**Background**

We sell drone airframes from a catalogue to small delivery operators, rescue teams and university labs. They ask for a folding six-rotor delivery drone that one person can take out of a car, open, load and fly. We supply it with motors, propellers and flight electronics. The customer supplies the battery.

**Goals**

- Carry 10 kg slung below, with room under the drone for a parcel of 250 x 250 x 250 mm while it stands on the ground.
- Hover for at least 10 minutes fully loaded, on no more than 3.8 kW.
- Full thrust of at least 1.8 times the loaded weight.
- Fold without tools to at most 900 x 900 x 700 mm.
- Weigh at most 12.5 kg without battery.
- Change the battery without tools.
- Show the pilot a light at every rotor.

**Constraints**

- Rotor axes lie on a circle of 1270 mm, to suit our landing cradles and flight settings.
- The battery is a 12-cell lithium polymer pack: 44.4 V nominal, up to 22 Ah and 5.5 kg, up to 160 mm wide and 110 mm high.
- Everything that carries load holds at twice gravity, in a pull-up or in a firm landing on all feet.
- It stands on a 15 degree slope without tipping.
- Outdoor use from -10 to 40 °C, in light rain.
- 300 a year. The catalogue price should be about 4,000 euros, so tooling has to pay for itself at that volume.

**Design reasoning**

**Six rotors on a 1270 mm circle**

I start with weight. I budget 10.2 kg for the drone; with 5.5 kg of battery and 10 kg of parcel that makes 25.7 kg, or 252 N, so each rotor hovers at 42 N. Neighbouring rotors on this circle are 635 mm apart. A 25 inch propeller is exactly 635 mm, so its tips would touch. A 23 inch one, 584 mm, leaves 51 mm, and larger discs need less power, so I take it.

Ideal hover power is 42 N x 8 m/s = 340 W per rotor. At 63 % propeller efficiency that becomes 540 W, or 1.3 N m at 4,000 rpm. Six make 3.2 kW at the shafts and 3.8 kW from the battery at 86 % drive efficiency. At the 11.3 kg that pieces and leads add up to, it is 4.0 kW. At 5,670 rpm thrust doubles to 84 N and torque to 2.6 N m. A bought 180 rpm/V outrunner with 3 N m peak covers that peak without a gearbox. Its lasting 1.3 N m falls short of the loaded hover's 1.29 x 26.8 / 25.7 = 1.35 N m, so it must give way to one rated higher.

Each shaft runs in two 698 bearings. Lift goes from the shaft's clip through the lower bearing and a spacer to the upper outer ring and the carrier's shoulder, while a wave washer preloads both. The steel magnet ring is pressed 0.06 mm tight on the aluminium bell. At -10 °C the bell shrinks more and loses 11e-6 x 30 x 67 = 0.02 mm of that, so the ring still grips.

**Arms that their own lift cannot fold**

Full thrust bends an arm with 84 N x 0.265 m = 22 N m at the hinge and 84 x 0.531 = 45 N m at the hub clamp's outer edge. Folding the whole arm down at the hub fails at once: 531 mm of arm under an axis 540 mm high puts the motor pod into the ground. So I break the arm 370 mm from the centre and fold it sideways through 124° on a vertical pin. Lift then has no lever about the pin. With a horizontal pin, lift or weight would fold the arm as soon as the latch let go.

A latch lever is quicker, but wears loose. I use a fluted sleeve with a 40 x 3 thread that draws the two end faces together. It comes free in about three and a half turns, slides back 37 mm in all, and cannot be lost. An O-ring in its neck drags against shaking. The pin is a coiled spring pin, whose friction should hold a folded arm.

The tubes are bought carbon, 30 x 27 mm, at about 0.6 kg for all twelve. Aluminium of the same section would weigh 1.06 kg. Their outer ply is glass, to keep the carbon off the sockets, into which they are bonded and riveted.

At the hub, two 1.5 mm aluminium plates lie 38 mm apart with the arm clamps between them. A single plate 48 mm wide per arm would need 7.5 mm to keep 45 N m at 100 MPa. Four M4 screws close each clamp with about 10 kN, so its 46 mm seat stays loaded up to 10 kN x 46 / 6 = 77 N m.

**Blades and pods**

A blade weighs about 38 g, centred 120 mm from the axis. At full speed it pulls 0.038 x 0.12 x 594² = 1.6 kN. The nylon eye has 120 mm² beside its steel bush, so 13 MPa on average; I estimate a peak of 35 MPa, still to be tested. The blades swing on posts and fold back along the arm.

Each pod is two milled aluminium halves clamped on the tube. The lower one is finned, because the speed controller is bonded into it. The controller's sockets lie at its far end, so the half swings down on its leads, unplugs, and is changed with its controller without drawing anything through the arm. The nose holds the light behind a moulded lens.

**Hanging 10 kg and a battery**

Two 14 mm rails carry the parcel below and the battery tray above. They run between two cross braces clamped to the legs. The legs hang from struts that join neighbouring arms, so the load enters the arms 218 mm out, and the hub mainly balances the arms against each other. A fixed box under the hub would be simpler, but would put the whole load into the 1.5 mm plates.

At 2 g a rail takes 98 N of parcel in its middle and 54 N of battery: 9.4 N m, or 56 MPa in the middle and 53 MPa across its bolt holes. A brace sees 76 N at 83 mm from the leg, 28 MPa.

A firm landing puts 131 N on each foot, 182 mm out from the knee. That is 24 N m, and at most 98 MPa at the leg's hanger-bolt hole, even without help from the brace. The legs are 18 x 1.5 mm tube, bent soft and then aged to T6.

The battery is strapped to a slotted plate that slides in from the rear. Two ring pins hold it.

**Making 300 a year**

At this volume and price, metal is cut from bar, sheet and tube. Only the blades, lenses and arm grommets earn a mould, as each drone uses six or twelve of them. The canopy is vacuum formed in ASA over a single tool.

**Leads, assembly and service**

The battery plugs sit on a rear leg, one male and one female, so they cannot be crossed. Heavy leads rise to a power board, which feeds six arms. Each arm's pair and throttle lead run inside the tubes and through the hinge's 19 mm bore, with 50 mm of slack for folding.

I build the arms complete with pods first, then clamp them one by one on the lower plate and close the upper plate over them. The landing gear is built as a rack and two sides, and bolted under the arms. Canopy and propellers come last, after a check of the rotation. Four screws from below release the canopy, once the arm grommets are slid outward.

**Against the brief**

- Parcel: the room is met. The rack's lowest bolt is 326 mm above the ground, and the legs stand 317 mm apart there. There is no hook or sling; the customer's straps go round the rails.
- Hover time: 22 Ah x 44.4 V x 80 % / 4.0 kW = 11.7 minutes. Time and power both rest on assumed efficiencies; to be tested.
- Hover power: missed. Loaded, the drone weighs 26.8 kg instead of the budgeted 25.7 kg, and takes 3.77 kW x (26.8 / 25.7)^1.5 = 4.0 kW. The propellers must grow to 24 inch before the blade moulds are cut, but 4.0 kW x 23 / 24 = 3.83 kW still misses the limit, and only 25 mm stay between the tips, at a cost in thrust still to be tested. So the drone must also lose at least 0.2 kg, and as much again as its missing fuses, second lamps and stronger motors will add. Where that comes off has still to be worked out, and trial blades must first hover the loaded drone on 3.8 kW.
- Thrust: 6 x 84 / 263 = 1.9 times the weight by calculation; to be tested.
- Folded size: met, at about 815 x 765 x 625 mm of 900 x 900 x 700, by hand.
- Mass: about 11.3 kg by calculation, 10.95 kg of pieces and 0.35 kg of leads. That is 1.1 kg over my budget, but still under 12.5 kg; to be weighed.
- Battery: met. The tray is 182 mm wide with 140 mm of height up to the canopy's rim, for a pack of 160 x 110, and needs no tool.
- Lights: missed. Each pod has one, but in its outer nose, so the far pods hide theirs from the pilot. Any pod can be a far one, so each needs a second lamp facing the hub.
- Rotor circle: met, 1270 mm.
- Twice gravity: rails, braces and legs hold by calculation, at no more than 98 MPa where 6061-T6 yields at 240. An arm tube sees 47 N m at the hub, or 51 MPa; its maker's limit is still to be had. The hinge locks and the struts, held by one screw at each end, need a proof load; to be tested.
- Slope: met. The feet bear at least 226 mm from the middle, so even with all mass at arm height it tips only at 22°, not 15°.
- Rain and temperature: pod seams have gaskets, speed controllers are potted and tubes are plugged, but the motors are open and rely on varnish and drainage; to be tested, as is the heat of motors and speed controllers at 40 °C.
- Price: not costed. Stock tube, laser-cut plates and few moulds serve it, the many milled pieces don't. Quotes for pieces and moulds must show before release whether 4,000 euros can be kept.

One fire risk and one trade-off remain. There is no main fuse: full thrust draws about 290 A for moments, and I rely on the speed controllers' current limits, which do not cover a short circuit ahead of them. Before release the plus lead must get a fuse right behind its plug that carries the 290 A for those moments, yet breaks a shorted 12-cell pack before the heavy leads burn. An arm's thinner leads would burn first, so each arm also needs its own fuse at the power board, sized for a sixth of that current. All of them must break what a shorted pack delivers: at an assumed 15 milliohms that is 50.4 V / 0.015 = 3.4 kA, too much for many small fuses. The packs' real short-circuit current, the fuses to suit it, and room for one behind the plug and six at the board have still to be worked out. The model still has the 23 inch propellers and the 1.3 N m motors, and the main fuse, the arm fuses and the second lamps are not in it yet. And aluminium plates are cheaper than carbon laminate, but heavier: carbon would save 190 cm³ x 1.15 g/cm³ = 0.2 kg. While hover power is missed, that choice stays open.

design.py (build123d, millimetres) builds the pieces and their assembly, and ends with product, the parts list, where each made piece names the folder of its shop programs. Its other words: bodies: what moves as one, the first standing still; joins: how the copies of a body hold; joints: a tree, each at 0 in the pose drawn; stops: copies that meet at the end of a range; cables: drawn only; order: each copy with the way it comes from, and how far; show: about six seconds of the product at work; carries: the load of its use; yearly: how many are made in a year; spec: the ratings, loads, sizes and flows of such a product; drives: what moves each axis; tools: tool points with their payload; balances: it walks, flies, swims or balances. Part 1 of 3:

FILE: design.py
"""Folding cargo hexacopter, 1270 mm wheelbase, 10 kg payload. Nose toward -y; arm 1 points along +x."""
import functools
import math

from build123d import *


# ---- Layout
ARMS, ARM_Z, ROTOR_R = 6, 540, 635
TUBE_D, TUBE_BORE = 30, 27
SLIP, TUBE_PLAY, LEAD_IN = 0.1, 0.2, 0.4  # play of a pin in its hole, and of a drawn tube in its socket; chamfer at each mouth
PIN_GRIP = 0.03  # by which a pressed pin is larger than its hole
M3_CLEAR, M4_CLEAR = 3.4, 4.5

# ---- Hub, heights from the arms' axes; all under the canopy
PLATE_T, DECK = 1.5, 19
PLATE_EDGE = 0.3  # chamfer on both sides of the lower plate's rim, which a hand meets from below
LOWER_PLATE = [(24, -181), (48, -146), (105, -112), (105, 132), (40, 180)]
UPPER_PLATE = [(42, -150), (105, -112), (105, 132), (62, 160)]
ROOT_R, ROOT_L, ROOT_W, ROOT_SPLIT, ROOT_WAIST_L, ROOT_WAIST_W = 81, 46, 48, 0.3, 22, 24
ROOT_HOLES = [(x, y) for x in (-17, 17) for y in (-19.5, 19.5)]
ROOT_PIN_D, ROOT_PIN_L, ROOT_PINS = 3, 8, [(0, 0), (17, 12)]  # both dowel the saddle to the lower plate; the first clocks the tube too
ROOT_PIN_HOLE, ROOT_PIN_DEPTH = ROOT_PIN_D + 0.05, ROOT_PIN_L - PLATE_T
CLAMP_HOLES, DOWEL_HOLES = ([(round(p.X, 3), round(p.Y, 3)) for k in range(ARMS) for x, y in spots for p in [Vector(ROOT_R + x, -y).rotate(Axis.Z, 360 / ARMS * k)]]
                            for spots in (ROOT_HOLES, ROOT_PINS))
POST_D, POST_TAP = 7, 8
POSTS = [(s * x, y) for s in (1, -1) for x, y in ((30, -140), (96, -48), (96, 46), (36, 150))]
WINDOW_D, WINDOWS = 20, [(0, 54), (-47, -27), (47, -27)]
LEAD_HOLE, LEAD_HOLE_D = (90, 88), 20
LIGHT_HOLE, LIGHT_HOLE_D = (0, 150), 7
BOARD_FLAT, BOARD_T, BOARD_LIFT, BOARD_HOLE_R = 40, 2, 6, 38
BOARD_HOLES = [(BOARD_HOLE_R * math.cos(math.radians(a)), BOARD_HOLE_R * math.sin(math.radians(a))) for a in (90, 210, 330)]
BOARD_Z = -DECK + BOARD_LIFT
BATTERY_PADS, BATTERY_HOLE, MODULE_PADS, MODULE_HOLE = [(0, 8), (0, -8)], 4.6, [(-32, 15), (-29, 20)], 1.2  # plus, minus
XT60_L, XT60_W, XT60_H, XT60_GRIP, XT60_NOSE = 17.2, 15.5, 8, 9, 7
XT60_PINS, XT60_PITCH, XT60_HOLE = 15.35, 7.2, 2.7  # XT60PW; its pins from its mouth
CONTROLLER, PAD_T = (48, 72, 22), 3
POWER_MODULE, POWER_MODULE_Y = (50, 34, 16), 122
RECEIVER, RECEIVER_Y = (40, 24, 12), -121
MAST_Y, COMPASS_D, COMPASS_H, COMPASS_FLOOR = -72, 50, 14, 2
COMPASS_FEET = [(0, 15), (12, -12), (-12, -12)]  # unevenly spaced, so that the compass fits only facing the nose
MASTS = [(x, MAST_Y + y) for x, y in COMPASS_FEET]
STATUS_LIGHT, STATUS_LIGHT_Y = (16, 16, 13), 174

# ---- Canopy, heights from the arms' axes
CANOPY_WALL, CANOPY_DRAFT, CANOPY_EDGE, CANOPY_FOOT = 2, 3, 6, -42
RIM_Z, RIM_SLOPE = -28, 2.5
CROWN_Z, CROWN_Y, CROWN_LONG, CROWN_WIDE, SKIRT_Z = 84, -50, 850, 450, -4
# Stations from nose to tail: the wall's x and y, the height of its top, the x and y of the crease round the roof
CANOPY = [(0, -197, 3, 0, -116), (23, -194, 3, 13, -114), (43, -180, 14, 26, -108), (57, -153, 36, 38, -100), (80, -138, 35, 48, -91),
          (103, -125, 24, 54, -81), (121, -106, 9, 58, -69), (129, -80, 6, 62, -55), (123, -52, 22, 66, -38), (113, -27, 39, 71, -20),
          (111, 0, 45, 78, 3), (112, 28, 47, 86, 30), (117, 65, 45, 97, 67), (125, 98, 38, 106, 98), (125, 125, 34, 106, 119),
          (112, 144, 36, 97, 134), (90, 157, 39, 80, 147), (68, 171, 40, 61, 162), (51, 187, 38, 46, 177), (27, 192, 38, 25, 183), (0, 193, 38, 0, 184)]
WALL_R = (111, 181, 181, 111, 160, 160)  # where each arm passes the wall
NOTCH_W, NOTCH_CORNER = 34, 8.5  # under the grommets
TAIL_NOTCH_W, TAIL_NOTCH_H = 50, 14
GROMMET_D, GROMMET_T, GROMMET_NECK, GROMMET_BORE, GROMMET_OFF = 51, 3.5, 33, 29.2, 1.2
BLOCK_W, BLOCK_H, BLOCK_Y, BLOCK_SCREW = 44, 11, 169, (15, 175)  # the canopy's fixing
INSERT_L = 5

# ---- Leads: diameter and place in the arm's section, or in their grommet
ARM_LEADS = [(3.4, 3.6, -3), (3.4, -3.6, -3), (2.2, 0, 3)]  # plus, minus, throttle
BATTERY_LEADS = [(6, -3, 2), (6, 3, -2)]
PHASE_LEADS, PHASE_BEND, PHASE_SPREAD, PHASE_PITCH = [(3.4, -1.15, -2), (3.4, 2.3, 0), (3.4, -1.15, 2)], 11, 9, 4.4  # 14 AWG, like the arm's pair
BRAID_D, BRAID_L = 9, 60  # a braided sleeve bundles the leads through each hinge
WAVE_H, WAVE_STEP, INNER_WAVES, OUTER_WAVES = 7.5, 30, (100, 7), (425, 5)  # 50 of slack for the fold lies in waves: from which radius, and how many steps

# ---- Arm hinge, x from the pivot
HINGE_R, PIVOT_Y, FOLD = 370, 13.5, 124
SOCKET_D, CORE_D, CABLE_BORE = 34, 37.6, 19
THREAD_D, THREAD_PITCH, THREAD_DEPTH, THREAD_TIP, THREAD_FLANK = 40, 3, 1.15, 1.3, 15  # stub trapezoidal 40 x 3
THREAD_PLAY = 0.25  # at crest and root, as in ISO 2904
INNER_START, INNER_SEAT, THREAD_START, THREAD_END, FORK_FLOOR, FORK_END = -53, -23, -20.5, -10.5, -6, 12
FORK_PLAY, FORK_BORE, FORK_ROUND_Y = 0.2, 23, PIVOT_Y - 2  # the lugs are rounded off the pivot, so that they clear as soon as the arm turns
COLLAR_END, OUTER_SEAT, OUTER_END = 18, 24, 66
TONGUE_H, PRONG_W, PRONG_Y, PRONG_NOSE = 13, 8, 14, -1  # the tongue is two round-nosed prongs; the leads bend round the one on the pin
TONGUE_END, STOP_OFF = PRONG_NOSE - PRONG_W / 2, PRONG_Y + PRONG_W / 2 - PIVOT_Y  # folded, that prong's flank lies on a flat in the fork
PIN_D, PIN_L, PIN_EYE, PIN_SPOT = 4.1, 20, 4.05, 6  # a coiled spring pin, as squeezed: its friction of about 1 N m holds the folded arm
SLEEVE_D, SLEEVE_NECK, SLEEVE_MOUTH, SLEEVE_GRIP_END, SLEEVE_END, SLEEVE_PLAY = 46, 40, -21, 19, 25, 0.2
SLEEVE_THREAD_END, SLEEVE_RELIEF_END, SLEEVE_TRAVEL = -11, -5, 37
FLUTES, FLUTE_R, FLUTE_DEPTH = 30, 5, 0.45
RING_BORE, RING_CORD, RING_GROOVE_D = 32, 2.5, 32.2
RING_X = SLEEVE_END + SLEEVE_TRAVEL + RING_CORD / 2 - 0.1
RING_GROOVE = (RING_X - RING_CORD / 2, RING_X + RING_CORD / 2)
BRAKE_CORD, BRAKE_GROOVE_D, BRAKE_GROOVE = 1.5, 36.5, (21, 23)  # an O-ring in the sleeve drags on the socket, so that shaking cannot unscrew it
RIVET_D, RIVET_HEAD, RIVET_R, RIVET_HOLE = 3.2, 5.6, 16.6, 3.3
INNER_RIVET_X, OUTER_RIVET_X, RIVET_ANGLES = -44, 42, (-90, 0, 90)

# ---- Motor pod, from the rotor's axis at the height of the arm's
POD_D, POD_TOP, POD_HALF = 70, 11, 17.5
POD_START, POD_SEAT, POD_SHOULDER, POD_W, POD_ROUND, POD_GAP, GASKET_T = -87, -42, -36.5, 44, 11.5, 0.8, 1
NOSE_X, NOSE_W, NOSE_SLOPE = 47, 42, 9
ROOM_L, ROOM_W, ROOM_END, ROOM_FLOOR, ROOM_ROOF, CHANNEL_W = 58, 32, 35, -11, 7, 20
FIN_PITCH, FIN_GAP, FIN_DEPTH, RIB_CORE = 5, 2.5, 5, 17.2
FINS = [-30 + FIN_PITCH * k for k in range(14)]
RIBS = [-83.5 + FIN_PITCH * k for k in range(9)]
PINCH_X, PINCH_Y, LEDGE_Z, LEDGE_Y, LEDGE_OVER = (-76, -66), 19, 4, 16, 4
PINCH_HOLES = [(x, s * PINCH_Y) for x in PINCH_X for s in (1, -1)]
LEDGE = (PINCH_X[1] - PINCH_X[0] + 2 * LEDGE_OVER - 0.5, 12, 3)
LEDGES = [(sum(PINCH_X) / 2, s * (LEDGE_Y + LEDGE[1] / 2)) for s in (1, -1)]
LUG_RIBS = [x for x in RIBS if PINCH_X[0] - LEDGE_OVER < x < PINCH_X[1] + LEDGE_OVER]
POD_HOLES, POD_SCREW_Z, POD_SCREW_BORE = [(s * 21, t * 21) for s in (1, -1) for t in (1, -1)], -4, 6.5
POD_RIVET_X, POD_RIVET_HEAD = -56, 6.4
PHASE_AT, PHASE_HOLE, LIMITER_D, BUNG_L = (-24.5, 7), 11, 5, 8
LENS_Z, LENS_H, LENS_W, LENS_T, LENS_RISE, LENS_SCREW_Y = -7.5, 12, 25, 1.8, 3, 16.5
LENS_FLUTES, LENS_PITCH, LENS_FLUTE_R, LENS_FLUTE_DEPTH = 5, 4, 2.5, 0.3
LAMP, LAMP_PLAY, LAMP_LEAD_HOLE, POD_TAP = (21, 7, 3), 0.4, 3.4, 7
# The speed controller's sockets lie at its far end, so that the base swings down on the leads and both plugs come out by hand
ESC, ESC_END, ESC_BLOCK = (61, 31.4, 5), ROOM_END - 1, (10, 16)
ESC_MOUTH, POD_PLUG_Y, POD_PLUG_Z = ESC_END - ESC_BLOCK[0], 7.9, ROOM_FLOOR + ESC[2] + 0.2

# ---- Motor
CARRIER_Z, FLANGE_D, FLANGE_TOP, CARRIER_STEP, CARRIER_D, CARRIER_TOP, CARRIER_LIP = 10, 38, 15, 26.5, 24, 35, 16
FLANGE_SEAT = FLANGE_D + 0.05
CARRIER_HOLES = [(s * 11, t * 11) for s in (1, -1) for t in (1, -1)]
BEARING_BORE, BEARING_D, BEARING_W, BEARING_RING = 8, 19, 6, 11.5  # 698
BEARING_Z, BEARING_SEAT = (CARRIER_Z, 28), BEARING_D - 0.015  # fit N7: tight up to 85 C, and held by retaining compound beyond
WAVE_T, WAVE_GAP, WAVE_PRESS = 0.2, 0.8, 0.2  # a wave washer under the bell preloads both bearings with 30 N
STATOR_D, STATOR_H, STATOR_Z, WINDING_H, SLOTS, POLES, AIR_GAP, MAGNET_T = 62, 15, 18, 2.5, 24, 28, 0.4, 2
RING_Z, BELL_Z, BELL_RIM, BELL_TOP, BELL_HUB, BELL_UNDER, BELL_POCKET = 14, 37.5, 42, 43, 28, 36.5, 40.3
# The bell's vanes draw about 1.3 l/s in under the ring's skirt, through the windings and out at the rim
VANES, VANE_T, VENT_D, VENT_DEPTH, VENT_H = 8, 3, 40, 6, 3
RING_ID, RING_GRIP = STATOR_D + 2 * (AIR_GAP + MAGNET_T), 0.06  # pressed on, the ring holds 6 N m at -10 C
SHAFT_HEAD, SHAFT_HEAD_H, SHIM_T, CLIP_D, CLIP_OUTSIDE, CLIP_T, SHAFT_END = 11, 2, 0.5, 6, 12, 0.7, 7
CLIP_Z = CARRIER_Z - SHIM_T - CLIP_T

# ---- Propeller, 23 x 8.8 inch
HUB_T, HUB_D, BLADE_PIVOT, PIVOT_D, PIVOT_PLAY, PIVOT_TAP = 3, 27, 25, 10, 0.05, 10
STUD_X, STUD_D, STUD_TAP, PILLAR = 10.5, 6, 9, (5, 16)
HUB_SEAT, HUB_SEAT_DEPTH, HUB_HOLES = SHAFT_HEAD + 0.05, SHAFT_HEAD_H + 0.2, [(s * 6.7, t * 6.7) for s in (1, -1) for t in (1, -1)]
PLATE_WAIST, BAR_W, BAR_TOP, BAR_EDGE, PLATE_EYE, BLADE_BOLT_HEAD = 16, 13, 5, 1, 6, 9
PILOT, TAKE_UP = 1.5, 0.2  # each post enters the plate, and ends short in it: the bolt squeezes the root between its washers and sets the drag
# A blade pulls 1.6 kN at 5670 rpm, which makes 35 MPa in the nylon round its moulded-in bush
BLADE_ROOT_D, BLADE_ROOT_H, BUSH_D, BUSH_GROOVE_D, BUSH_GROOVE_W = 22, 12, 12, 11.4, 2
WASHER_T, NECK, BLADE_L, BLADE_TIP_R = 0.5, 10.5, 267, 7
BLADE_Z = BELL_TOP + HUB_T + WASHER_T + BLADE_ROOT_H / 2
TOP_PLATE_Z = BLADE_Z + BLADE_ROOT_H / 2 + WASHER_T
BLADE_FOLD = round(90 + math.degrees(math.acos((NECK + STUD_D / 2) / (BLADE_PIVOT - STUD_X))))
SPINE = [(8, 0.6, 8, 4.3), (20, 0.3, 9, 4.2), (32, 1, 6.5, 2.9), (44, 1.9, 1.5, 1.2)]  # ovals along the neck: x, z, half width, half height
# A solid neck would cool with voids in it. This one is an arch of even wall, as stiff as the solid one, and bears 30 MPa at full speed
HOLLOW = [(2, -6.5, 7.4, 8.2), (12, -6.5, 7.5, 7.1), (22, -6.5, 8.4, 6.5), (32, -6.5, 6.5, 6.2), (42, -6.5, 3, 5.6)]
HOLLOW_RING, HOLLOW_ROUND = 1.2, 0.6  # the nylon that it leaves on the bush's unloaded side, and its corner there
# Stations from the pivot: x, leading edge y and z, trailing edge y and z, thickness, how far it is an aerofoil
BLADE = [(2, NECK, -1.5, -NECK, -1.5, 12.4, 0), (10, NECK, -1.5, -NECK, -1.5, 11.4, 0), (20, 12, 0.2, -15, -3.4, 6.2, 0.4), (32, 16, 4, -23.5, -6.2, 4.3, 0.85),
         (48, 18, 5.8, -28.5, -8, 4.2, 1), (70, 18.5, 6.2, -29, -8, 4, 1), (105, 18, 5.6, -27, -6.4, 3.7, 1), (140, 16.5, 5, -23.5, -3.8, 3.3, 1),
         (175, 14.5, 4.5, -20, -1.6, 2.9, 1), (210, 12, 4, -16, -0.2, 2.5, 1), (240, 10, 3.7, -12, 0.8, 2.1, 1), (269, 8, 3.4, -8.5, 1.3, 1.8, 1)]

# ---- Struts and landing gear, heights from the floor
GEAR_WALL, FITTING_W, FITTING_ROUND = 1.5, 24, 9
STRUT_R, STRUT_D, STRUT_DROP, STRUT_PIVOT, STRUT_GROOVE_W, STRUT_GROOVE_DEPTH = 218, 20, 26, 12, 3, 0.4
SADDLE_T, SADDLE_DEPTH, SADDLE_TAP, STRAP_GAP = 10, 19, 8.5, 0.4
STRAP_W, STRAP_T, EAR_T, EAR_OUT, EAR_END = 10, 3.5, 8, 5.5, 3.5
END_TONGUE_W, END_TONGUE_T, END_SHOULDER, END_SEAT, END_BOLT, END_MOUTH, END_SIGHT = 16, 6, 14, 16.5, 23.5, 31, 5
STRUT_OUT = STRUT_R * math.cos(math.radians(30)) + STRUT_PIVOT / 2
STRUT_HALF = STRUT_R / 2 - STRUT_PIVOT * math.cos(math.radians(30))
TEE_AT, TEE_L, TEE_BOLT, TEE_SEAT, TEE_LEG_BOLT, TEE_MOUTH = 52, 27, 8, 12, 27, 38
LEG_D, LEG_TOP = 18, ARM_Z - STRUT_DROP - TEE_SEAT
LEG_X = STRUT_OUT * math.cos(math.radians(30)) - TEE_AT / 2
LEG_Y = STRUT_OUT / 2 + TEE_AT * math.cos(math.radians(30))
KNEE_Z, KNEE_R, HEEL_R, SKID_X, HEEL_Y, SKID_Z = 420, 54, 45, 250, 290, 19.4
COLLAR_Y, COLLAR_L, COLLAR_D, SPIGOT_L = 154, 22, 25, 25
FOOT_W, FOOT_T, FOOT_ROUND, FOOT_BORE, FOOT_UP, FOOT_IN = 42, 35, 13, 17.4, 80, 86
HANGER_GAP, HANGER_Z, HANGER_TOP, HANGER_R, HANGER_CLAMP_H = 30, 387, 458, 36, 20
HANGER_BOLT_Z = HANGER_TOP - HANGER_CLAMP_H / 2
BRACE_D, BRACE_Z, BRACE_END_W, BRACE_EAR, BRACE_SEAT, BRACE_BOLT, BRACE_MOUTH = 16, 343, 23, 9, 14, 23, 32
KNEE, HEEL = Vector(LEG_X, LEG_Y, KNEE_Z), Vector(SKID_X, HEEL_Y, SKID_Z)
SHIN = (HEEL - KNEE).normalized()
BRACE_AT = KNEE + SHIN * ((BRACE_Z - KNEE_Z) / SHIN.Z)
BRACE_SKEW, BRACE_ROLL = math.degrees(math.asin(SHIN.X)), math.degrees(math.atan2(SHIN.Y, -SHIN.Z))
RAIL_D, RAIL_X, RAIL_SEAT, BRACKET_SCREW, BRACKET_LIP, BRACKET_BACK, BRACKET_MOUTH = 14, 80, 11, 20, 5, 17, 25
TRAY_W, TRAY_FRONT, TRAY_REAR, TRAY_Z, TRAY_BOLT_Y = 182, -81, 108, 356, (-75, 88)
TRAY_BOLTS, TRAY_BOLT_HEAD = [[(s * RAIL_X, y) for s in (1, -1)] for y in TRAY_BOLT_Y], 6.8
RAIL_BLOCK_W, RAIL_BLOCK_L = 19, 12
# The battery plate slides on two runners and between their cheeks; the user's straps pass under it, 3.5 clear of the frame's floor
BATTERY_PLATE_T, TRAY_PLAY, PLATE_NOSE, TRAY_FLOOR, TRAY_T, RUNNER_X, PAD_X, CHEEK_T, CHEEK_END = 2, 0.15, 8, 2.5, 6, 84.5, 73, 2.5, 88
KEEPER_EDGE, KEEPER_LIP, KEEPER_H, KEEPER_REBATE = -70, 4, 4.5, BATTERY_PLATE_T + 0.2
SLOT_W, SLOT_PITCH, SLOT_COUNT, SLOT_ROWS, SIDE_SLOT_X = 3.6, 7, 21, ((-46, 30), (13, 36), (69, 27)), 79
STRAP_SLOTS = [(x, y) for y in (-18, 43) for x in (-60, -20, 20, 60)] + [(-50, 95), (50, 95)]
STRAP_SLOT_L, PULL_W, PULL_L, PULL_Y = 24, 22, 28, 102
RING_PIN_D, RING_PIN_HOLE, RING_PIN_X, RING_PIN_Y = 5, 5.2, 97, 101  # on ears, beside a pack as wide as the plate
RING_PINS = [(s * RING_PIN_X, RING_PIN_Y) for s in (1, -1)]
# The holder's halves close metal to metal round the waists of two 8 mm bullet plugs; its lips sit over the hanger clamp
HOLDER, HOLDER_SEAT, HOLDER_LIP, HOLDER_BOLT_BORE = (15, 18, 44), 10, 2, 8.5
PLUG_D, PLUG_WAIST, PLUG_BACK, PLUG_FRONT, PLUG_PITCH, BULLET_D, BULLET_L = 12.5, 10.4, -16, 24, 22, 8, 12

UP = (Align.CENTER, Align.CENTER, Align.MIN)
DOWN = (Align.CENTER, Align.CENTER, Align.MAX)


def turned(points, axis=Axis.Z):
    """The solid of revolution of (radius, station) points."""
    corners = [Vector(r, 0, s) if axis == Axis.Z else Vector(s, r, 0) for r, s in points]
    return Solid.revolve(Face(Wire.make_polygon(corners)), 360, axis)


def groove(root, start, end, axis=Axis.Z):
    """The room of a square groove of that root diameter."""
    return turned([(root / 2, start), (root, start), (root, end), (root / 2, end)], axis)


def facing(point, way):
    """The place whose z points along way."""
    return Plane(point, z_dir=way).location


def socket(diameter, depth):
    """The room of a bore that runs down from z = 0, with its lead-in."""
    r = diameter / 2
    return turned([(0, 0), (r + LEAD_IN, 0), (r, -LEAD_IN), (r, -depth), (0, -depth)])


def rivet_places(x):
    return [Pos(x, 0, 0) * Rot(a, 0, 0) * Pos(0, 0, RIVET_R) for a in RIVET_ANGLES]


def rivet_seat():
    """The room of a flush rivet whose head's face lies at z = 0."""
    r, head = RIVET_HOLE / 2, RIVET_HEAD / 2
    return turned([(0, 2), (head + 2, 2), (r, r - head), (r, -5), (0, -5)])


def both_sides(half):
    return half + [(-x, y) for x, y in reversed(half)]


# ---------------------------------------------------------------- Hub
def hub_plate(outline, holes):
    with BuildPart() as plate:
        with BuildSketch() as plan:
            Polygon(*both_sides(outline), align=None)
            fillet(plan.vertices(), 8)
            for diameter, spots in [(M4_CLEAR, CLAMP_HOLES), (M3_CLEAR, POSTS), (LIGHT_HOLE_D, [LIGHT_HOLE]), *holes]:
                with Locations(*spots):
                    Circle(diameter / 2, mode=Mode.SUBTRACT)
        extrude(amount=PLATE_T)
    return plate.part


BLOCK_SCREWS = [(s * BLOCK_SCREW[0], t * BLOCK_SCREW[1]) for t in (-1, 1) for s in (1, -1)]


def make_lower_plate():
    with BuildPart() as plate:
        add(hub_plate(LOWER_PLATE, [(M3_CLEAR, BOARD_HOLES + BLOCK_SCREWS), (ROOT_PIN_HOLE, DOWEL_HOLES), (LEAD_HOLE_D, [LEAD_HOLE])]))
        chamfer([edge for face in plate.faces().filter_by(Plane.XY) for edge in face.outer_wire().edges()], PLATE_EDGE)
    return plate.part


def make_upper_plate():
    return hub_plate(UPPER_PLATE, [(WINDOW_D, WINDOWS), (M3_CLEAR, MASTS)])


def root_half(hole, pins=()):
    with BuildPart() as half:
        with BuildSketch(Plane.XY.offset(ROOT_SPLIT)):
            RectangleRounded(ROOT_L, ROOT_W, 3.5)
            with GridLocations(0, ROOT_WAIST_W + ROOT_W, 1, 2):
                RectangleRounded(ROOT_WAIST_L, ROOT_W, 4.5, mode=Mode.SUBTRACT)
            with Locations(*ROOT_HOLES):
                Circle(hole / 2, mode=Mode.SUBTRACT)
        extrude(amount=DECK - ROOT_SPLIT)
        Cylinder(TUBE_D / 2, ROOT_L, rotation=(0, 90, 0), mode=Mode.SUBTRACT)
        for x, y in pins:
            with Locations((x, y, DECK)):
                Cylinder((ROOT_PIN_D - PIN_GRIP) / 2, ROOT_PIN_DEPTH, align=DOWN, mode=Mode.SUBTRACT)
    return half.part


def make_root_saddle():
    return root_half(M4_CLEAR, ROOT_PINS)


def make_root_cap():
    return root_half(4)


def make_post():
    with BuildPart() as post:
        Cylinder(POST_D / 2, 2 * DECK)
        chamfer(post.edges().filter_by(GeomType.CIRCLE), LEAD_IN)
        with Locations(facing((0, 0, DECK), (0, 0, 1)), facing((0, 0, -DECK), (0, 0, -1))):
            Hole(3 / 2, POST_TAP)
    return post.part


def make_power_board():
    with BuildPart() as board:
        with BuildSketch():
            RegularPolygon(BOARD_FLAT, 6, major_radius=False, rotation=30)
            for diameter, spots in ((3.2, BOARD_HOLES), (BATTERY_HOLE, BATTERY_PADS), (MODULE_HOLE, MODULE_PADS)):
                with Locations(*spots):
                    Circle(diameter / 2, mode=Mode.SUBTRACT)
            with PolarLocations(BOARD_FLAT - XT60_PINS, ARMS), GridLocations(0, XT60_PITCH, 1, 2):
                Circle(XT60_HOLE / 2, mode=Mode.SUBTRACT)
        extrude(amount=BOARD_T)
    return board.part


# ---------------------------------------------------------------- Canopy
def roof_z(x, y):
    return CROWN_Z - (y - CROWN_Y) ** 2 / (2 * CROWN_LONG) - x * x / (2 * CROWN_WIDE)


def parabola(a, b, c, t):
    return a * (1 - t) ** 2 + b * (2 * t * (1 - t)) + c * t * t


def meridian(x, y, top, cx, cy, inward):
    """Points up one station, two to a band: wall, eave, shoulder, crease, roof."""
    wall = lambda z: Vector(x, y, z) + inward * (math.tan(math.radians(CANOPY_DRAFT)) * z)
    roof = lambda f: Vector(cx * f, cy * f, roof_z(cx * f, cy * f))
    eave, crease, low = wall(top), roof(1), wall(top - CANOPY_EDGE)
    fall = eave - crease
    belly = (eave + crease) / 2 + Vector(0.25 * fall.X, 0.25 * fall.Y, -0.15 * fall.Z) * (fall.Z / (SKIRT_Z - crease.Z))
    shoulder = lambda t: parabola(eave, belly, crease, t)
    e, f = min(CANOPY_EDGE / fall.length, 0.35), 1 - CANOPY_EDGE / math.hypot(cx, cy)
    return [wall(CANOPY_FOOT), wall((low.Z + CANOPY_FOOT) / 2), low, parabola(low, eave, shoulder(e), 0.5), shoulder(e), shoulder(0.5),
            shoulder(1 - e), parabola(shoulder(1 - e), crease, roof(f), 0.5), roof(f), roof(f / 2 + 0.02), roof(0.04)]


@functools.cache
def canopy_body(inset=0.0):
    """The canopy as a solid, or the room that lies inset within it."""
    rows = CANOPY + [(-x, y, top, -cx, cy) for x, y, top, cx, cy in CANOPY[-2:0:-1]]
    count = len(rows)
    ahead = lambda items, k: items[(k + 1) % count]
    net = [meridian(*row, Vector(rows[k - 1][1] - ahead(rows, k)[1], ahead(rows, k)[0] - rows[k - 1][0]).normalized()) for k, row in enumerate(rows)]
    last, rings = len(net[0]) - 1, []
    for i in range(last + 1):
        points = []
        for k, line in enumerate(net):
            rise = line[min(i + 1, last)] - line[i - 1] if i % 2 or i == last else line[i + 1] * 4 - line[i] * 3 - line[i + 2]
            p = line[i] - (ahead(net, k)[i] - net[k - 1][i]).cross(rise).normalized() * inset
            points.append(Vector(p.X, p.Y, {0: CANOPY_FOOT, last: roof_z(0, 0) - inset + p.Y * CROWN_Y / CROWN_LONG}.get(i, p.Z)))
        across = Vector(points[1].X, 0, 0)
        loop = Edge.make_spline(points + points[:1], [across, across], parameters=list(range(count + 1)), scale=False)
        ways = [loop.derivative_at(p, 1) if 0 < k < count else across for k, p in enumerate(points + points[:1])]
        rings.append(Wire([Edge.make_spline((points + points)[k:k + 6], [ways[k], ways[k + 5]], parameters=list(range(6)), scale=False) for k in range(0, count, 5)]))
    bands = [face for i in range(0, last, 2) for face in Shell.make_loft(rings[i:i + 3]).faces()]
    return Solid(Shell([Face(rings[0]), *bands, Face(rings[-1])]))


RIM = Pos(0, 0, RIM_Z) * Rot(-RIM_SLOPE, 0, 0)
# Each notch stands square on the rim: its middle, the way through it (0 along x, 90 along y), its width and its height
NOTCHES = [(p.X, p.Y, *((90, NOTCH_W - 2) if k % 3 else (0, NOTCH_W)), round(p.Z + NOTCH_W / 2, 1))
           for k, r in enumerate(WALL_R) for p in [(RIM.inverse() * Rot(0, 0, 60 * k) * Pos(r - CANOPY_WALL / 2, 0, 0)).position]]
NOTCHES.append((0, CANOPY[-1][1], 90, TAIL_NOTCH_W, TAIL_NOTCH_H))


def make_canopy():
    with BuildPart() as canopy:
        add(canopy_body())
        split(bisect_by=Plane(RIM), keep=Keep.TOP)
        add(canopy_body(CANOPY_WALL), mode=Mode.SUBTRACT)
        for x, y, way, width, height in NOTCHES:
            with BuildSketch(Plane(RIM * Pos(x, y, 0) * Rot(0, 0, way) * Plane.YZ.location)):
                RectangleRounded(width, 2 * height, NOTCH_CORNER)
            extrude(amount=20, both=True, mode=Mode.SUBTRACT)
    return canopy.part


def canopy_block(end):
    """Bonded inside the canopy; it stands on the lower plate and takes two inserts"""
    with BuildPart() as block:
        with Locations((0, end * (BLOCK_Y + 20), -DECK)):
            Box(BLOCK_W, 40, BLOCK_H, align=UP)
        add(canopy_body(CANOPY_WALL + 0.1), mode=Mode.INTERSECT)
        with Locations(*[(x, y, -DECK) for x, y in BLOCK_SCREWS if y * end > 0]):
            Cylinder(4 / 2, INSERT_L + 2, align=UP, mode=Mode.SUBTRACT)
    return block.part


def make_nose_block():
    return canopy_block(-1)


def make_tail_block():
    return canopy_block(1)


def make_grommet():
    bore, rim, neck = GROMMET_BORE / 2, GROMMET_D / 2, GROMMET_NECK / 2
    with BuildPart() as grommet:
        add(turned([(bore, -4), (neck - 0.1, -4), (neck, 0), (rim, 0), (rim, 1.2), (rim - 1.2, 2.2), (neck + 0.5, GROMMET_T), (neck, GROMMET_T + 1), (bore, GROMMET_T + 1)]))
    return grommet.part


# ---------------------------------------------------------------- Arm hinge
def thread_groove(root, way, start, turns):
    """Turns of a right-handed groove along x, which open outward (1) or inward (-1) from the radius root; the first begins at start, on +y."""
    tip, flare, mouth = THREAD_TIP / 2, (THREAD_DEPTH + 0.4) * math.tan(math.radians(THREAD_FLANK)), root + way * (THREAD_DEPTH + 0.4)
    section = Face(Wire.make_polygon([(root, 0, -tip), (root, 0, tip), (mouth, 0, tip + flare), (mouth, 0, -tip - flare)]))
    turn = Solid.sweep(section, Wire([Edge.make_helix(THREAD_PITCH, THREAD_PITCH, root)]), is_frenet=True)
    return [Plane.YZ.offset(start + k * THREAD_PITCH).location * turn for k in range(turns)]


TUBE_SEAT = TUBE_D + TUBE_PLAY
MALE_ROOT, MALE_START = THREAD_D / 2 - THREAD_DEPTH, THREAD_START - THREAD_PITCH / 2
FEMALE_ROOT, FEMALE_START = THREAD_D / 2 + THREAD_PLAY, MALE_START - THREAD_PITCH / 2 + 0.14
INNER_PROFILE = [(TUBE_SEAT / 2 + LEAD_IN, INNER_START), (SOCKET_D / 2 - LEAD_IN, INNER_START), (SOCKET_D / 2, INNER_START + LEAD_IN), (SOCKET_D / 2, THREAD_START),
                 (CORE_D / 2, THREAD_START), (THREAD_D / 2, THREAD_START + 1.2), (THREAD_D / 2, THREAD_END - 1.2), (CORE_D / 2, THREAD_END), (CORE_D / 2, FORK_END - LEAD_IN),
                 (CORE_D / 2 - LEAD_IN, FORK_END), (FORK_BORE / 2 + LEAD_IN, FORK_END), (FORK_BORE / 2, FORK_END - LEAD_IN), (FORK_BORE / 2, FORK_FLOOR),
                 (CABLE_BORE / 2, FORK_FLOOR - (FORK_BORE - CABLE_BORE) / 2), (CABLE_BORE / 2, INNER_SEAT + 1), (CABLE_BORE / 2 + 1, INNER_SEAT),
                 (TUBE_SEAT / 2, INNER_SEAT), (TUBE_SEAT / 2, INNER_START + LEAD_IN)]
FOLDED = Pos(0, PIVOT_Y) * Rot(0, 0, FOLD)  # on the pin, x along the folded arm


def make_inner_socket():
    with BuildPart() as part:
        add(turned(INNER_PROFILE, Axis.X))
        for turn in thread_groove(MALE_ROOT, 1, MALE_START, 5):
            add(turn, mode=Mode.SUBTRACT)
        with Locations((FORK_FLOOR, 0, 0)):
            Box(THREAD_D, 2 * THREAD_D, TONGUE_H + FORK_PLAY, align=(Align.MIN, Align.CENTER, Align.CENTER), mode=Mode.SUBTRACT)
        with Locations(FOLDED):
            Box(THREAD_D, 2 * STOP_OFF, TONGUE_H + FORK_PLAY, align=(Align.MIN, Align.CENTER, Align.CENTER), mode=Mode.SUBTRACT)
        with BuildSketch(), Locations((0, FORK_ROUND_Y)):
            Rectangle(2 * FORK_END, FORK_END, align=Align.MIN)
            Circle(FORK_END, mode=Mode.SUBTRACT)
        extrude(amount=CORE_D / 2, both=True, mode=Mode.SUBTRACT)
        with Locations((0, PIVOT_Y, 0)):
            Cylinder(PIN_EYE / 2, CORE_D, mode=Mode.SUBTRACT)
        with Locations(facing((0, PIVOT_Y, PIN_L / 2), (0, 0, 1))):  # spot face, for the drill to start square
            Cylinder(PIN_SPOT / 2, CORE_D / 2, align=UP, mode=Mode.SUBTRACT)
        with Locations(*rivet_places(INNER_RIVET_X)):
            add(rivet_seat(), mode=Mode.SUBTRACT)
    return part.part


OUTER_PROFILE = [(TUBE_SEAT / 2 + LEAD_IN, OUTER_END), (SOCKET_D / 2 - LEAD_IN, OUTER_END), (SOCKET_D / 2, OUTER_END - LEAD_IN), (SOCKET_D / 2, COLLAR_END),
                 (CORE_D / 2, COLLAR_END), (CORE_D / 2, TONGUE_END), (CABLE_BORE / 2 + LEAD_IN, TONGUE_END), (CABLE_BORE / 2 + LEAD_IN, FORK_END), (CABLE_BORE / 2, FORK_END + LEAD_IN),
                 (CABLE_BORE / 2, OUTER_SEAT - 1), (CABLE_BORE / 2 + 1, OUTER_SEAT), (TUBE_SEAT / 2, OUTER_SEAT), (TUBE_SEAT / 2, OUTER_END - LEAD_IN)]


def prongs():
    with BuildSketch(mode=Mode.PRIVATE) as plan:
        with Locations((TONGUE_END, PRONG_Y), (TONGUE_END, -PRONG_Y)):
            SlotOverall(CORE_D, PRONG_W, align=(Align.MIN, Align.CENTER))
    return plan.sketch


def make_outer_socket():
    with BuildPart() as part:
        add(turned(OUTER_PROFILE, Axis.X))
        add(groove(RING_GROOVE_D, *RING_GROOVE, Axis.X), mode=Mode.SUBTRACT)
        with Locations(*[(FORK_END, 0, s * (TONGUE_H + CORE_D) / 2) for s in (1, -1)]):
            Box(CORE_D, 2 * CORE_D, CORE_D, align=(Align.MAX, Align.CENTER, Align.CENTER), mode=Mode.SUBTRACT)
        with BuildSketch():
            with Locations((FORK_END, 0)):
                Rectangle(CORE_D, 2 * CORE_D, align=(Align.MAX, Align.CENTER))
            add(prongs(), mode=Mode.SUBTRACT)
        extrude(amount=TONGUE_H, both=True, mode=Mode.SUBTRACT)
        with Locations((0, PIVOT_Y, 0)):
            Cylinder(PIN_EYE / 2, CORE_D, mode=Mode.SUBTRACT)
        with Locations(*rivet_places(OUTER_RIVET_X)):
            add(rivet_seat(), mode=Mode.SUBTRACT)
    return part.part


SLEEVE_BORE, SLEEVE_LIP = CORE_D + SLEEVE_PLAY, SOCKET_D + SLEEVE_PLAY
THREAD_BORE, SLEEVE_RELIEF = 2 * (MALE_ROOT + THREAD_PLAY), 2 * FEMALE_ROOT + 0.5
THREAD_CHAMFER = (SLEEVE_RELIEF - THREAD_BORE) / 2  # at both ends, to below the root, so that the last turn ends blunt
SLEEVE_RELIEF_START = SLEEVE_THREAD_END + THREAD_CHAMFER
SLEEVE_OUTSIDE = [(SLEEVE_D / 2 - LEAD_IN, SLEEVE_MOUTH), (SLEEVE_D / 2, SLEEVE_MOUTH + LEAD_IN), (SLEEVE_D / 2, SLEEVE_GRIP_END - 1), (SLEEVE_D / 2 - 1, SLEEVE_GRIP_END),
                  (SLEEVE_NECK / 2, SLEEVE_GRIP_END + 2), (SLEEVE_NECK / 2, SLEEVE_END - LEAD_IN), (SLEEVE_NECK / 2 - LEAD_IN, SLEEVE_END)]
SLEEVE_INSIDE = [(SLEEVE_RELIEF / 2, SLEEVE_MOUTH), (THREAD_BORE / 2, SLEEVE_MOUTH + THREAD_CHAMFER), (THREAD_BORE / 2, SLEEVE_RELIEF_END),
                 (SLEEVE_BORE / 2, SLEEVE_RELIEF_END + LEAD_IN), (SLEEVE_BORE / 2, COLLAR_END), (SLEEVE_LIP / 2, COLLAR_END), (SLEEVE_LIP / 2, SLEEVE_END)]


def make_sleeve():
    outer = SLEEVE_D / 2
    relief_start = [(SLEEVE_RELIEF / 2, SLEEVE_RELIEF_START), (outer, SLEEVE_RELIEF_START)]
    with BuildPart() as part:
        add(turned([*SLEEVE_OUTSIDE[:2], *relief_start[::-1], (THREAD_BORE / 2, SLEEVE_THREAD_END), *SLEEVE_INSIDE[1::-1]], Axis.X))
        for turn in thread_groove(FEMALE_ROOT, -1, FEMALE_START, 6):
            add(turn, mode=Mode.SUBTRACT)
        add(turned([*relief_start, *SLEEVE_OUTSIDE[2:], *SLEEVE_INSIDE[:1:-1], (SLEEVE_RELIEF / 2, SLEEVE_RELIEF_END)], Axis.X))
        add(turned([(r, x) for r, ends in ((0, BRAKE_GROOVE), (BRAKE_GROOVE_D / 2, BRAKE_GROOVE[::-1])) for x in ends], Axis.X), mode=Mode.SUBTRACT)
        with BuildSketch(Plane.YZ):
            with PolarLocations(outer + FLUTE_R - FLUTE_DEPTH, FLUTES):
                Circle(FLUTE_R)
        extrude(amount=SLEEVE_END, both=True, mode=Mode.SUBTRACT)
    return part.part


INNER_TUBE_R = ROOT_R - ROOT_L / 2
INNER_TUBE_L, OUTER_TUBE_L = HINGE_R + INNER_SEAT - INNER_TUBE_R, ROTOR_R + POD_SEAT - HINGE_R - OUTER_SEAT


def arm_tube(length, holes):
    """Roll-wrapped carbon tube, which its maker delivers cut and drilled. Its outer ply is glass, so that no carbon touches the aluminium."""
    with BuildPart() as tube:
        with BuildSketch(Plane.YZ):
            Circle(TUBE_D / 2)
            Circle(TUBE_BORE / 2, mode=Mode.SUBTRACT)
        extrude(amount=length)
        for diameter, places in holes:
            with Locations(*places):
                Cylinder(diameter / 2, 6, align=DOWN, mode=Mode.SUBTRACT)
    return tube.part


def make_inner_tube():
    return arm_tube(INNER_TUBE_L, [(RIVET_HOLE, rivet_places(HINGE_R + INNER_RIVET_X - INNER_TUBE_R)), (ROOT_PIN_D + SLIP, [facing((ROOT_L / 2, 0, -RIVET_R), (0, 0, -1))])])


def make_outer_tube():
    return arm_tube(OUTER_TUBE_L, [(RIVET_HOLE, rivet_places(OUTER_RIVET_X - OUTER_SEAT) + [Pos(OUTER_TUBE_L + POD_RIVET_X - POD_SEAT, 0, RIVET_R)])])


# ---------------------------------------------------------------- Motor pod
def pod_plan():
    with BuildSketch(mode=Mode.PRIVATE) as plan:
        Circle(POD_D / 2)
        Rectangle(-POD_START, POD_W, align=(Align.MAX, Align.CENTER))
        Rectangle(NOSE_X, NOSE_W, align=(Align.MIN, Align.CENTER))
        fillet(plan.vertices().filter_by_position(Axis.X, -POD_D / 2, POD_D / 2).filter_by(lambda v: abs(v.Y) > 1), 6.5)
    return plan.sketch


def pod_room():
    with BuildSketch(mode=Mode.PRIVATE) as room:
        with Locations((ROOM_END, 0)):
            RectangleRounded(ROOM_END + ROOM_L / 2, ROOM_W, 3.5, align=(Align.MAX, Align.CENTER))
        RectangleRounded(ROOM_W, ROOM_L, 3.5)
        with Locations((POD_SEAT - 5, 0)):
            RectangleRounded(-POD_SEAT, CHANNEL_W, 3.5, align=(Align.MIN, Align.CENTER))
    return room.sketch


def rib_root(x):
    """The floor of one groove, as (y, z) points from the split over the shoulder; at the lugs only the shoulder is grooved."""
    reach, side = RIB_CORE * math.sqrt(2), POD_W / 2 + 1
    start = [(side, reach - side)] if x in LUG_RIBS else [(RIB_CORE, -1), (RIB_CORE, reach - RIB_CORE)]
    return start + [(reach - POD_HALF - 1, POD_HALF + 1)]


def pod_half(side, height, ribs):
    """What both halves share, above (side 1) or below (-1) the split: the outline, the ribbed tube clamp and its seat."""
    with BuildPart(mode=Mode.PRIVATE) as half:
        extrude(pod_plan(), amount=side * height)
        with BuildSketch(Plane.YZ.offset(POD_START)):
            Rectangle(2 * POD_W, 2 * POD_W)
        extrude(amount=POD_SHOULDER - POD_START, mode=Mode.SUBTRACT)
        with BuildSketch(Plane.YZ.offset(POD_START)):
            RectangleRounded(POD_W, 2 * POD_HALF, POD_ROUND)
            split(bisect_by=Plane.XZ, keep=Keep.BOTTOM if side > 0 else Keep.TOP)
        extrude(amount=POD_SHOULDER - POD_START)
        with Locations(facing((POD_START, 0, 0), (-1, 0, 0))):
            Cylinder(TUBE_D / 2, POD_SEAT - POD_START, align=DOWN, mode=Mode.SUBTRACT)
        for x in ribs:
            root = rib_root(x)
            section = root + [(POD_W, root[-1][1]), (POD_W, root[0][1])]
            for s in (1, -1):
                add(Solid.extrude(Face(Wire.make_polygon([(x - FIN_GAP / 2, s * y, side * z) for y, z in section])), (FIN_GAP, 0, 0)), mode=Mode.SUBTRACT)
        extrude(pod_room(), amount=ROOM_ROOF if side > 0 else ROOM_FLOOR, mode=Mode.SUBTRACT)
    return half.part


def make_pod_top():
    with BuildPart() as top:
        add(pod_half(1, POD_TOP, RIBS))
        chamfer(top.edges().filter_by(Axis.Y).group_by(Axis.X)[-1].sort_by(Axis.Z)[-1], NOSE_SLOPE)
        split(bisect_by=Plane.XY.offset(POD_GAP))  # the halves bear on the tube and on the limiters in the gasket
        with BuildSketch(Plane.XY.offset(LEDGE_Z)):
            with Locations(*LEDGES):
                RectangleRounded(*LEDGE)
        extrude(amount=POD_HALF, mode=Mode.SUBTRACT)
        with Locations((0, 0, POD_TOP)):
            add(socket(FLANGE_SEAT, POD_TOP - CARRIER_Z), mode=Mode.SUBTRACT)
            Hole(CARRIER_LIP / 2)
        for diameter, spots in ((M3_CLEAR, CARRIER_HOLES + PINCH_HOLES), (3, POD_HOLES), (PHASE_HOLE, [PHASE_AT]), (RIVET_HOLE, [(POD_RIVET_X, 0)])):
            with Locations(*spots):
                Hole(diameter / 2)
    return top.part


def make_pod_base():
    nose = Plane.YZ.offset(NOSE_X)
    with BuildPart() as base:
        add(pod_half(-1, POD_HALF, [x for x in RIBS if x not in LUG_RIBS]))
        with Locations(*[(x, 0, -POD_HALF) for x in FINS]):
            Box(FIN_GAP, 2 * POD_D, FIN_DEPTH, align=UP, mode=Mode.SUBTRACT)
        with Locations(*[facing((x, y, -POD_HALF), (0, 0, -1)) for x, y in POD_HOLES]):
            CounterBoreHole(M3_CLEAR / 2, POD_SCREW_BORE / 2, POD_HALF + POD_SCREW_Z)
        with Locations(*PINCH_HOLES):
            Hole(3 / 2, POD_TAP)
        with BuildSketch(nose):
            with Locations((0, LENS_Z)):
                RectangleRounded(LAMP[0] + LAMP_PLAY, LAMP[1] + LAMP_PLAY, 2.2)
        extrude(amount=-LAMP[2], mode=Mode.SUBTRACT)
        with Locations(facing((NOSE_X, 0, LENS_Z), (1, 0, 0))):
            Hole(LAMP_LEAD_HOLE / 2, NOSE_X - ROOM_END + 1)
        with Locations(*[facing((NOSE_X, s * LENS_SCREW_Y, LENS_Z), (1, 0, 0)) for s in (1, -1)]):
            Hole(3 / 2, POD_TAP)
    return base.part


def make_pod_gasket():
    """Closes the seam against rain; the screws squeeze it by a fifth, down to the steel limiters in its holes"""
    with BuildPart() as gasket:
        with BuildSketch():
            add(pod_plan())
            split(bisect_by=Plane.YZ.offset(POD_SEAT))
            add(pod_room(), mode=Mode.SUBTRACT)
            with Locations(*POD_HOLES):
                Circle(LIMITER_D / 2, mode=Mode.SUBTRACT)
        extrude(amount=GASKET_T)
    return gasket.part

def make_lens():
    with BuildPart() as lens:
        with BuildSketch():
            RectangleRounded(NOSE_W - 1, LENS_H, 2.5)
        extrude(amount=LENS_T, taper=2)
        with BuildSketch(Plane.XY.offset(LENS_T)):
            RectangleRounded(LENS_W, LENS_H - 1.2, 2.5)
        extrude(amount=LENS_RISE, taper=5)
        with BuildSketch():
            RectangleRounded(LENS_W - 2 * LENS_T, LENS_H - 1.2 - 2 * LENS_T, 1)
        extrude(amount=LENS_RISE, taper=5, mode=Mode.SUBTRACT)
        level = lambda z: lens.faces().filter_by(Plane.XY).filter_by_position(Axis.Z, z - 0.01, z + 0.01)[0]
        fillet(level(LENS_RISE).edges() + level(LENS_T).inner_wires()[0].edges(), 0.4)
        with Locations((0, 0, LENS_T + LENS_RISE + LENS_FLUTE_R - LENS_FLUTE_DEPTH)), GridLocations(LENS_PITCH, 0, LENS_FLUTES, 1):
            Cylinder(LENS_FLUTE_R, LENS_H, rotation=(90, 0, 0), mode=Mode.SUBTRACT)
        with GridLocations(2 * LENS_SCREW_Y, 0, 2, 1):
            Hole(M3_CLEAR / 2)
    return lens.part


CARRIER_SEAT = BEARING_Z[1] + BEARING_W
BELL_NOSE_Z = CARRIER_SEAT + WAVE_GAP
CARRIER_OUTSIDE = [(FLANGE_D / 2 - LEAD_IN, CARRIER_Z), (FLANGE_D / 2, CARRIER_Z + LEAD_IN), (FLANGE_D / 2, FLANGE_TOP), (CARRIER_STEP / 2, FLANGE_TOP), (CARRIER_STEP / 2, STATOR_Z),
                   (CARRIER_D / 2, STATOR_Z), (CARRIER_D / 2, CARRIER_TOP - LEAD_IN), (CARRIER_D / 2 - LEAD_IN, CARRIER_TOP)]
CARRIER_INSIDE = [(BEARING_SEAT / 2 + LEAD_IN, CARRIER_Z), (BEARING_SEAT / 2, CARRIER_Z + LEAD_IN), (BEARING_SEAT / 2, CARRIER_SEAT), (CARRIER_LIP / 2, CARRIER_SEAT), (CARRIER_LIP / 2, CARRIER_TOP)]


def make_carrier():
    with BuildPart() as carrier:
        add(turned(CARRIER_OUTSIDE + CARRIER_INSIDE[::-1]))
        with Locations(*CARRIER_HOLES):
            Hole(3 / 2)
    return carrier.part


SPACER_D, SPACER_EDGE, SPACER_L = BEARING_D - 0.1, 0.3, BEARING_Z[1] - BEARING_Z[0] - BEARING_W


def make_bearing_spacer():
    with BuildPart() as spacer:
        Cylinder(SPACER_D / 2, SPACER_L, align=UP)
        chamfer(spacer.edges().filter_by(GeomType.CIRCLE), SPACER_EDGE)
        Hole(CARRIER_LIP / 2)
    return spacer.part


SHAFT_PRESS, SHAFT_TOP, CLIP_GROOVE = BEARING_BORE + PIN_GRIP, BELL_TOP + SHAFT_HEAD_H, (CLIP_Z - 0.05, CLIP_Z + CLIP_T)
SHAFT_PROFILE = [(BEARING_BORE / 2 - LEAD_IN, SHAFT_END), (BEARING_BORE / 2, SHAFT_END + LEAD_IN), (BEARING_BORE / 2, BELL_NOSE_Z), (SHAFT_PRESS / 2, BELL_NOSE_Z + 0.5),
                 (SHAFT_PRESS / 2, BELL_TOP), (SHAFT_HEAD / 2, BELL_TOP), (SHAFT_HEAD / 2, SHAFT_TOP - LEAD_IN), (SHAFT_HEAD / 2 - LEAD_IN, SHAFT_TOP)]


def make_shaft():
    with BuildPart() as shaft:
        add(turned([(0, SHAFT_END), *SHAFT_PROFILE, (0, SHAFT_TOP)]))
        add(groove(CLIP_D, *CLIP_GROOVE), mode=Mode.SUBTRACT)
    return shaft.part


BELL_SPIGOT, BELL_SPIGOT_Z, BELL_NOSE, BELL_POCKET_D = RING_ID + RING_GRIP, STATOR_Z + STATOR_H + 0.3, BEARING_RING, 63
BELL_OUTSIDE = [(BELL_SPIGOT / 2 - LEAD_IN, BELL_SPIGOT_Z), (BELL_SPIGOT / 2, BELL_SPIGOT_Z + LEAD_IN), (BELL_SPIGOT / 2, BELL_Z), (POD_D / 2 - LEAD_IN, BELL_Z), (POD_D / 2, BELL_Z + LEAD_IN),
                (POD_D / 2, BELL_RIM - 1), (POD_D / 2 - 1, BELL_RIM), (BELL_HUB / 2, BELL_TOP - 0.5), (BELL_HUB / 2 - 0.5, BELL_TOP)]
VENT_R = (POD_D + VENT_D) / 2 - VENT_DEPTH  # to the middle of each vent's arc


def between_the_vanes():
    with BuildSketch(mode=Mode.PRIVATE) as rooms:
        Circle(BELL_POCKET_D / 2)
        Circle(BELL_HUB / 2, mode=Mode.SUBTRACT)
        with PolarLocations(0, VANES):
            Rectangle(POD_D, VANE_T, align=(Align.MIN, Align.CENTER), mode=Mode.SUBTRACT)
        fillet(rooms.vertices(), 2.7)
    return rooms.sketch


def make_bell():
    bore = BEARING_BORE / 2
    with BuildPart() as bell:
        add(turned([(bore, BELL_NOSE_Z), (BELL_NOSE / 2, BELL_NOSE_Z), (BELL_NOSE / 2, BELL_UNDER), (BELL_POCKET_D / 2, BELL_UNDER),
                    (BELL_POCKET_D / 2, BELL_SPIGOT_Z), *BELL_OUTSIDE, (bore + LEAD_IN, BELL_TOP), (bore, BELL_TOP - LEAD_IN)]))
        with BuildSketch(Plane.XY.offset(BELL_UNDER)):
            add(between_the_vanes())
        extrude(amount=BELL_POCKET - BELL_UNDER, mode=Mode.SUBTRACT)
        with Locations((0, 0, BELL_POCKET)), PolarLocations(VENT_R, VANES, 180 / VANES):
            Cylinder(VENT_D / 2, VENT_H, align=DOWN, mode=Mode.SUBTRACT)
        with Locations(*HUB_HOLES):
            Hole(3 / 2)
    return bell.part


def make_stator():
    with BuildPart() as stator:
        with BuildSketch(Plane.XY.offset(STATOR_Z)):
            Circle(STATOR_D / 2)
            Circle(STATOR_D / 2 - 1.2, mode=Mode.SUBTRACT)
            with PolarLocations(STATOR_D / 2, SLOTS, 180 / SLOTS):
                Rectangle(4, 1.6, mode=Mode.SUBTRACT)
            with PolarLocations(23.5, SLOTS):
                Rectangle(13.5, 2.6)
            Circle(18)
            Circle((CARRIER_D + 0.05) / 2, mode=Mode.SUBTRACT)
        extrude(amount=STATOR_H)
        with BuildSketch(Plane.XY.offset(STATOR_Z - WINDING_H)):  # windings
            with PolarLocations(0, SLOTS):
                Polygon((19, -2.1), (29, -3.3), (29, 3.3), (19, 2.1), align=None)
        extrude(amount=STATOR_H + 2 * WINDING_H)
    return stator.part


def make_magnet_ring():
    with BuildPart() as ring:
        add(turned([(RING_ID / 2, RING_Z), (POD_D / 2 - 0.8, RING_Z), (POD_D / 2 - 0.3, RING_Z + 0.5), (POD_D / 2 - 0.3, BELL_Z), (RING_ID / 2, BELL_Z)]))
        with BuildSketch(Plane.XY.offset(STATOR_Z)):
            with PolarLocations(STATOR_D / 2 + AIR_GAP, POLES):
                Rectangle(MAGNET_T + 0.2, 5.8, align=(Align.MIN, Align.CENTER))
        extrude(amount=STATOR_H)
    return ring.part


# ---------------------------------------------------------------- Propeller
CROSS_TOP = TOP_PLATE_Z - BELL_TOP
POST_TOP = CROSS_TOP + PILOT - TAKE_UP
PIVOTS, STUDS = ([(s * x, 0) for s in (1, -1)] for x in (BLADE_PIVOT, STUD_X))


def make_blade_hub():
    with BuildPart() as hub:
        with BuildSketch() as plan:
            SlotCenterToCenter(2 * BLADE_PIVOT, BLADE_ROOT_D)
            Circle(HUB_D / 2)
            fillet(plan.vertices().filter_by(lambda v: abs(v.X) < HUB_D / 2 - 1), 6)
        extrude(amount=HUB_T)
        with BuildSketch() as cross:  # carries the plate, and its ends stop the folded blades
            SlotCenterToCenter(2 * STUD_X, STUD_D)
            RectangleRounded(*PILLAR, 1.5)
            fillet(cross.vertices().filter_by(lambda v: abs(v.X) < PILLAR[0] and abs(v.Y) < STUD_D), 3)
        extrude(amount=CROSS_TOP)
        with Locations(*PIVOTS):
            Cylinder((PIVOT_D - PIVOT_PLAY) / 2, POST_TOP, align=UP)
        chamfer(hub.edges().group_by(Axis.Z)[-1], LEAD_IN)
        with Locations(*[(x, y, POST_TOP) for x, y in PIVOTS]):
            Cylinder(4 / 2, PIVOT_TAP, align=DOWN, mode=Mode.SUBTRACT)
        with Locations(*[(x, y, CROSS_TOP) for x, y in STUDS]):
            Cylinder(3 / 2, STUD_TAP, align=DOWN, mode=Mode.SUBTRACT)
        with Locations(facing((0, 0, 0), (0, 0, -1))):
            add(socket(HUB_SEAT, HUB_SEAT_DEPTH), mode=Mode.SUBTRACT)
        with Locations(*HUB_HOLES):
            Hole(M3_CLEAR / 2)
    return hub.part


def make_blade_plate():
    with BuildPart() as plate:
        with BuildSketch() as plan:
            Rectangle(2 * BLADE_PIVOT, PLATE_WAIST)
            with Locations(*PIVOTS):
                Circle(BLADE_ROOT_D / 2)
            fillet(plan.vertices().filter_by(lambda v: abs(v.Y) > 1), 6)
        extrude(amount=HUB_T)
        with BuildSketch():
            SlotCenterToCenter(2 * BLADE_PIVOT, BAR_W)
        extrude(amount=BAR_TOP)
        chamfer(plate.edges().group_by(Axis.Z)[-1], BAR_EDGE)
        Hole(PLATE_EYE / 2)
        with Locations(*STUDS):
            Hole(M3_CLEAR / 2)
        with Locations(*[(x, y, BAR_TOP) for x, y in PIVOTS]):
            CounterSinkHole(M4_CLEAR / 2, BLADE_BOLT_HEAD / 2, counter_sink_angle=90)
        with Locations(*[facing((x, y, 0), (0, 0, -1)) for x, y in PIVOTS]):
            add(socket(PIVOT_D, PILOT), mode=Mode.SUBTRACT)
    return plate.part


def make_blade_bush():
    with BuildPart() as bush:
        Cylinder(BUSH_D / 2, BLADE_ROOT_H)
        add(groove(BUSH_GROOVE_D, -BUSH_GROOVE_W / 2, BUSH_GROOVE_W / 2), mode=Mode.SUBTRACT)
        Hole(PIVOT_D / 2)
        chamfer(bush.edges().filter_by(GeomType.CIRCLE).group_by(SortBy.RADIUS)[0], LEAD_IN)
    return bush.part


def blade_stations(count=34):
    """Stations at even steps, on curves that pass through the given ones and never overshoot them."""
    rates = [[(v - u) / (b[0] - a[0]) for u, v in zip(a, b)] for a, b in zip(BLADE, BLADE[1:])]
    slopes = [rates[0], *([2 * p * q / (p + q) if p * q > 0 else 0 for p, q in zip(a, b)] for a, b in zip(rates, rates[1:])), rates[-1]]
    for i in range(count):
        x = BLADE[0][0] + (BLADE[-1][0] - BLADE[0][0]) * i / (count - 1)
        k = max(k for k, row in enumerate(BLADE[:-1]) if row[0] <= x)
        h = BLADE[k + 1][0] - BLADE[k][0]
        t = (x - BLADE[k][0]) / h
        yield [(1 + 2 * t) * (1 - t) ** 2 * a + t * (1 - t) ** 2 * h * p + t * t * (3 - 2 * t) * b + t * t * (t - 1) * h * q for a, b, p, q in zip(BLADE[k], BLADE[k + 1], slopes[k], slopes[k + 1])]


def blade_point(station, u, side):
    """At share u of the chord from the leading edge, on the upper (1) or lower (-1) skin or between them (0)."""
    x, y0, z0, y1, z1, thick, foil = station
    oval = max(4 * u * (1 - u), 0)
    half = (1 - foil) * oval ** 0.35 * thick / 2 + foil * oval ** (0.45 - 0.2 * u) * (0.5 + (thick / 2 - 0.5) * (1.4 - 1.15 * u))
    return Vector(x, y0 + (y1 - y0) * u, z0 + (z1 - z0) * u + foil * 0.03 * (y0 - y1) * oval + side * half)


def ovals(stations):
    with BuildPart(mode=Mode.PRIVATE) as body:
        for x, z, half_width, half_height in stations:
            with BuildSketch(Plane.YZ.offset(x)), Locations((0, z)):
                Ellipse(half_width, half_height, rotation=180)
        loft()
    return body.part


def neck_hollow():
    ring, h = BUSH_D / 2 + HOLLOW_RING, BLADE_ROOT_H / 2
    with BuildPart(mode=Mode.PRIVATE) as hollow:
        add(ovals(HOLLOW))
        split(bisect_by=Plane.XY.offset(-h - 0.4))
        add(turned([(0, -2 * h), (ring - 0.4, -2 * h), (ring, h), (0, h)]), mode=Mode.SUBTRACT)
        fillet(hollow.faces().filter_by(GeomType.CONE).edges().filter_by(GeomType.BSPLINE), HOLLOW_ROUND)
    return hollow.part
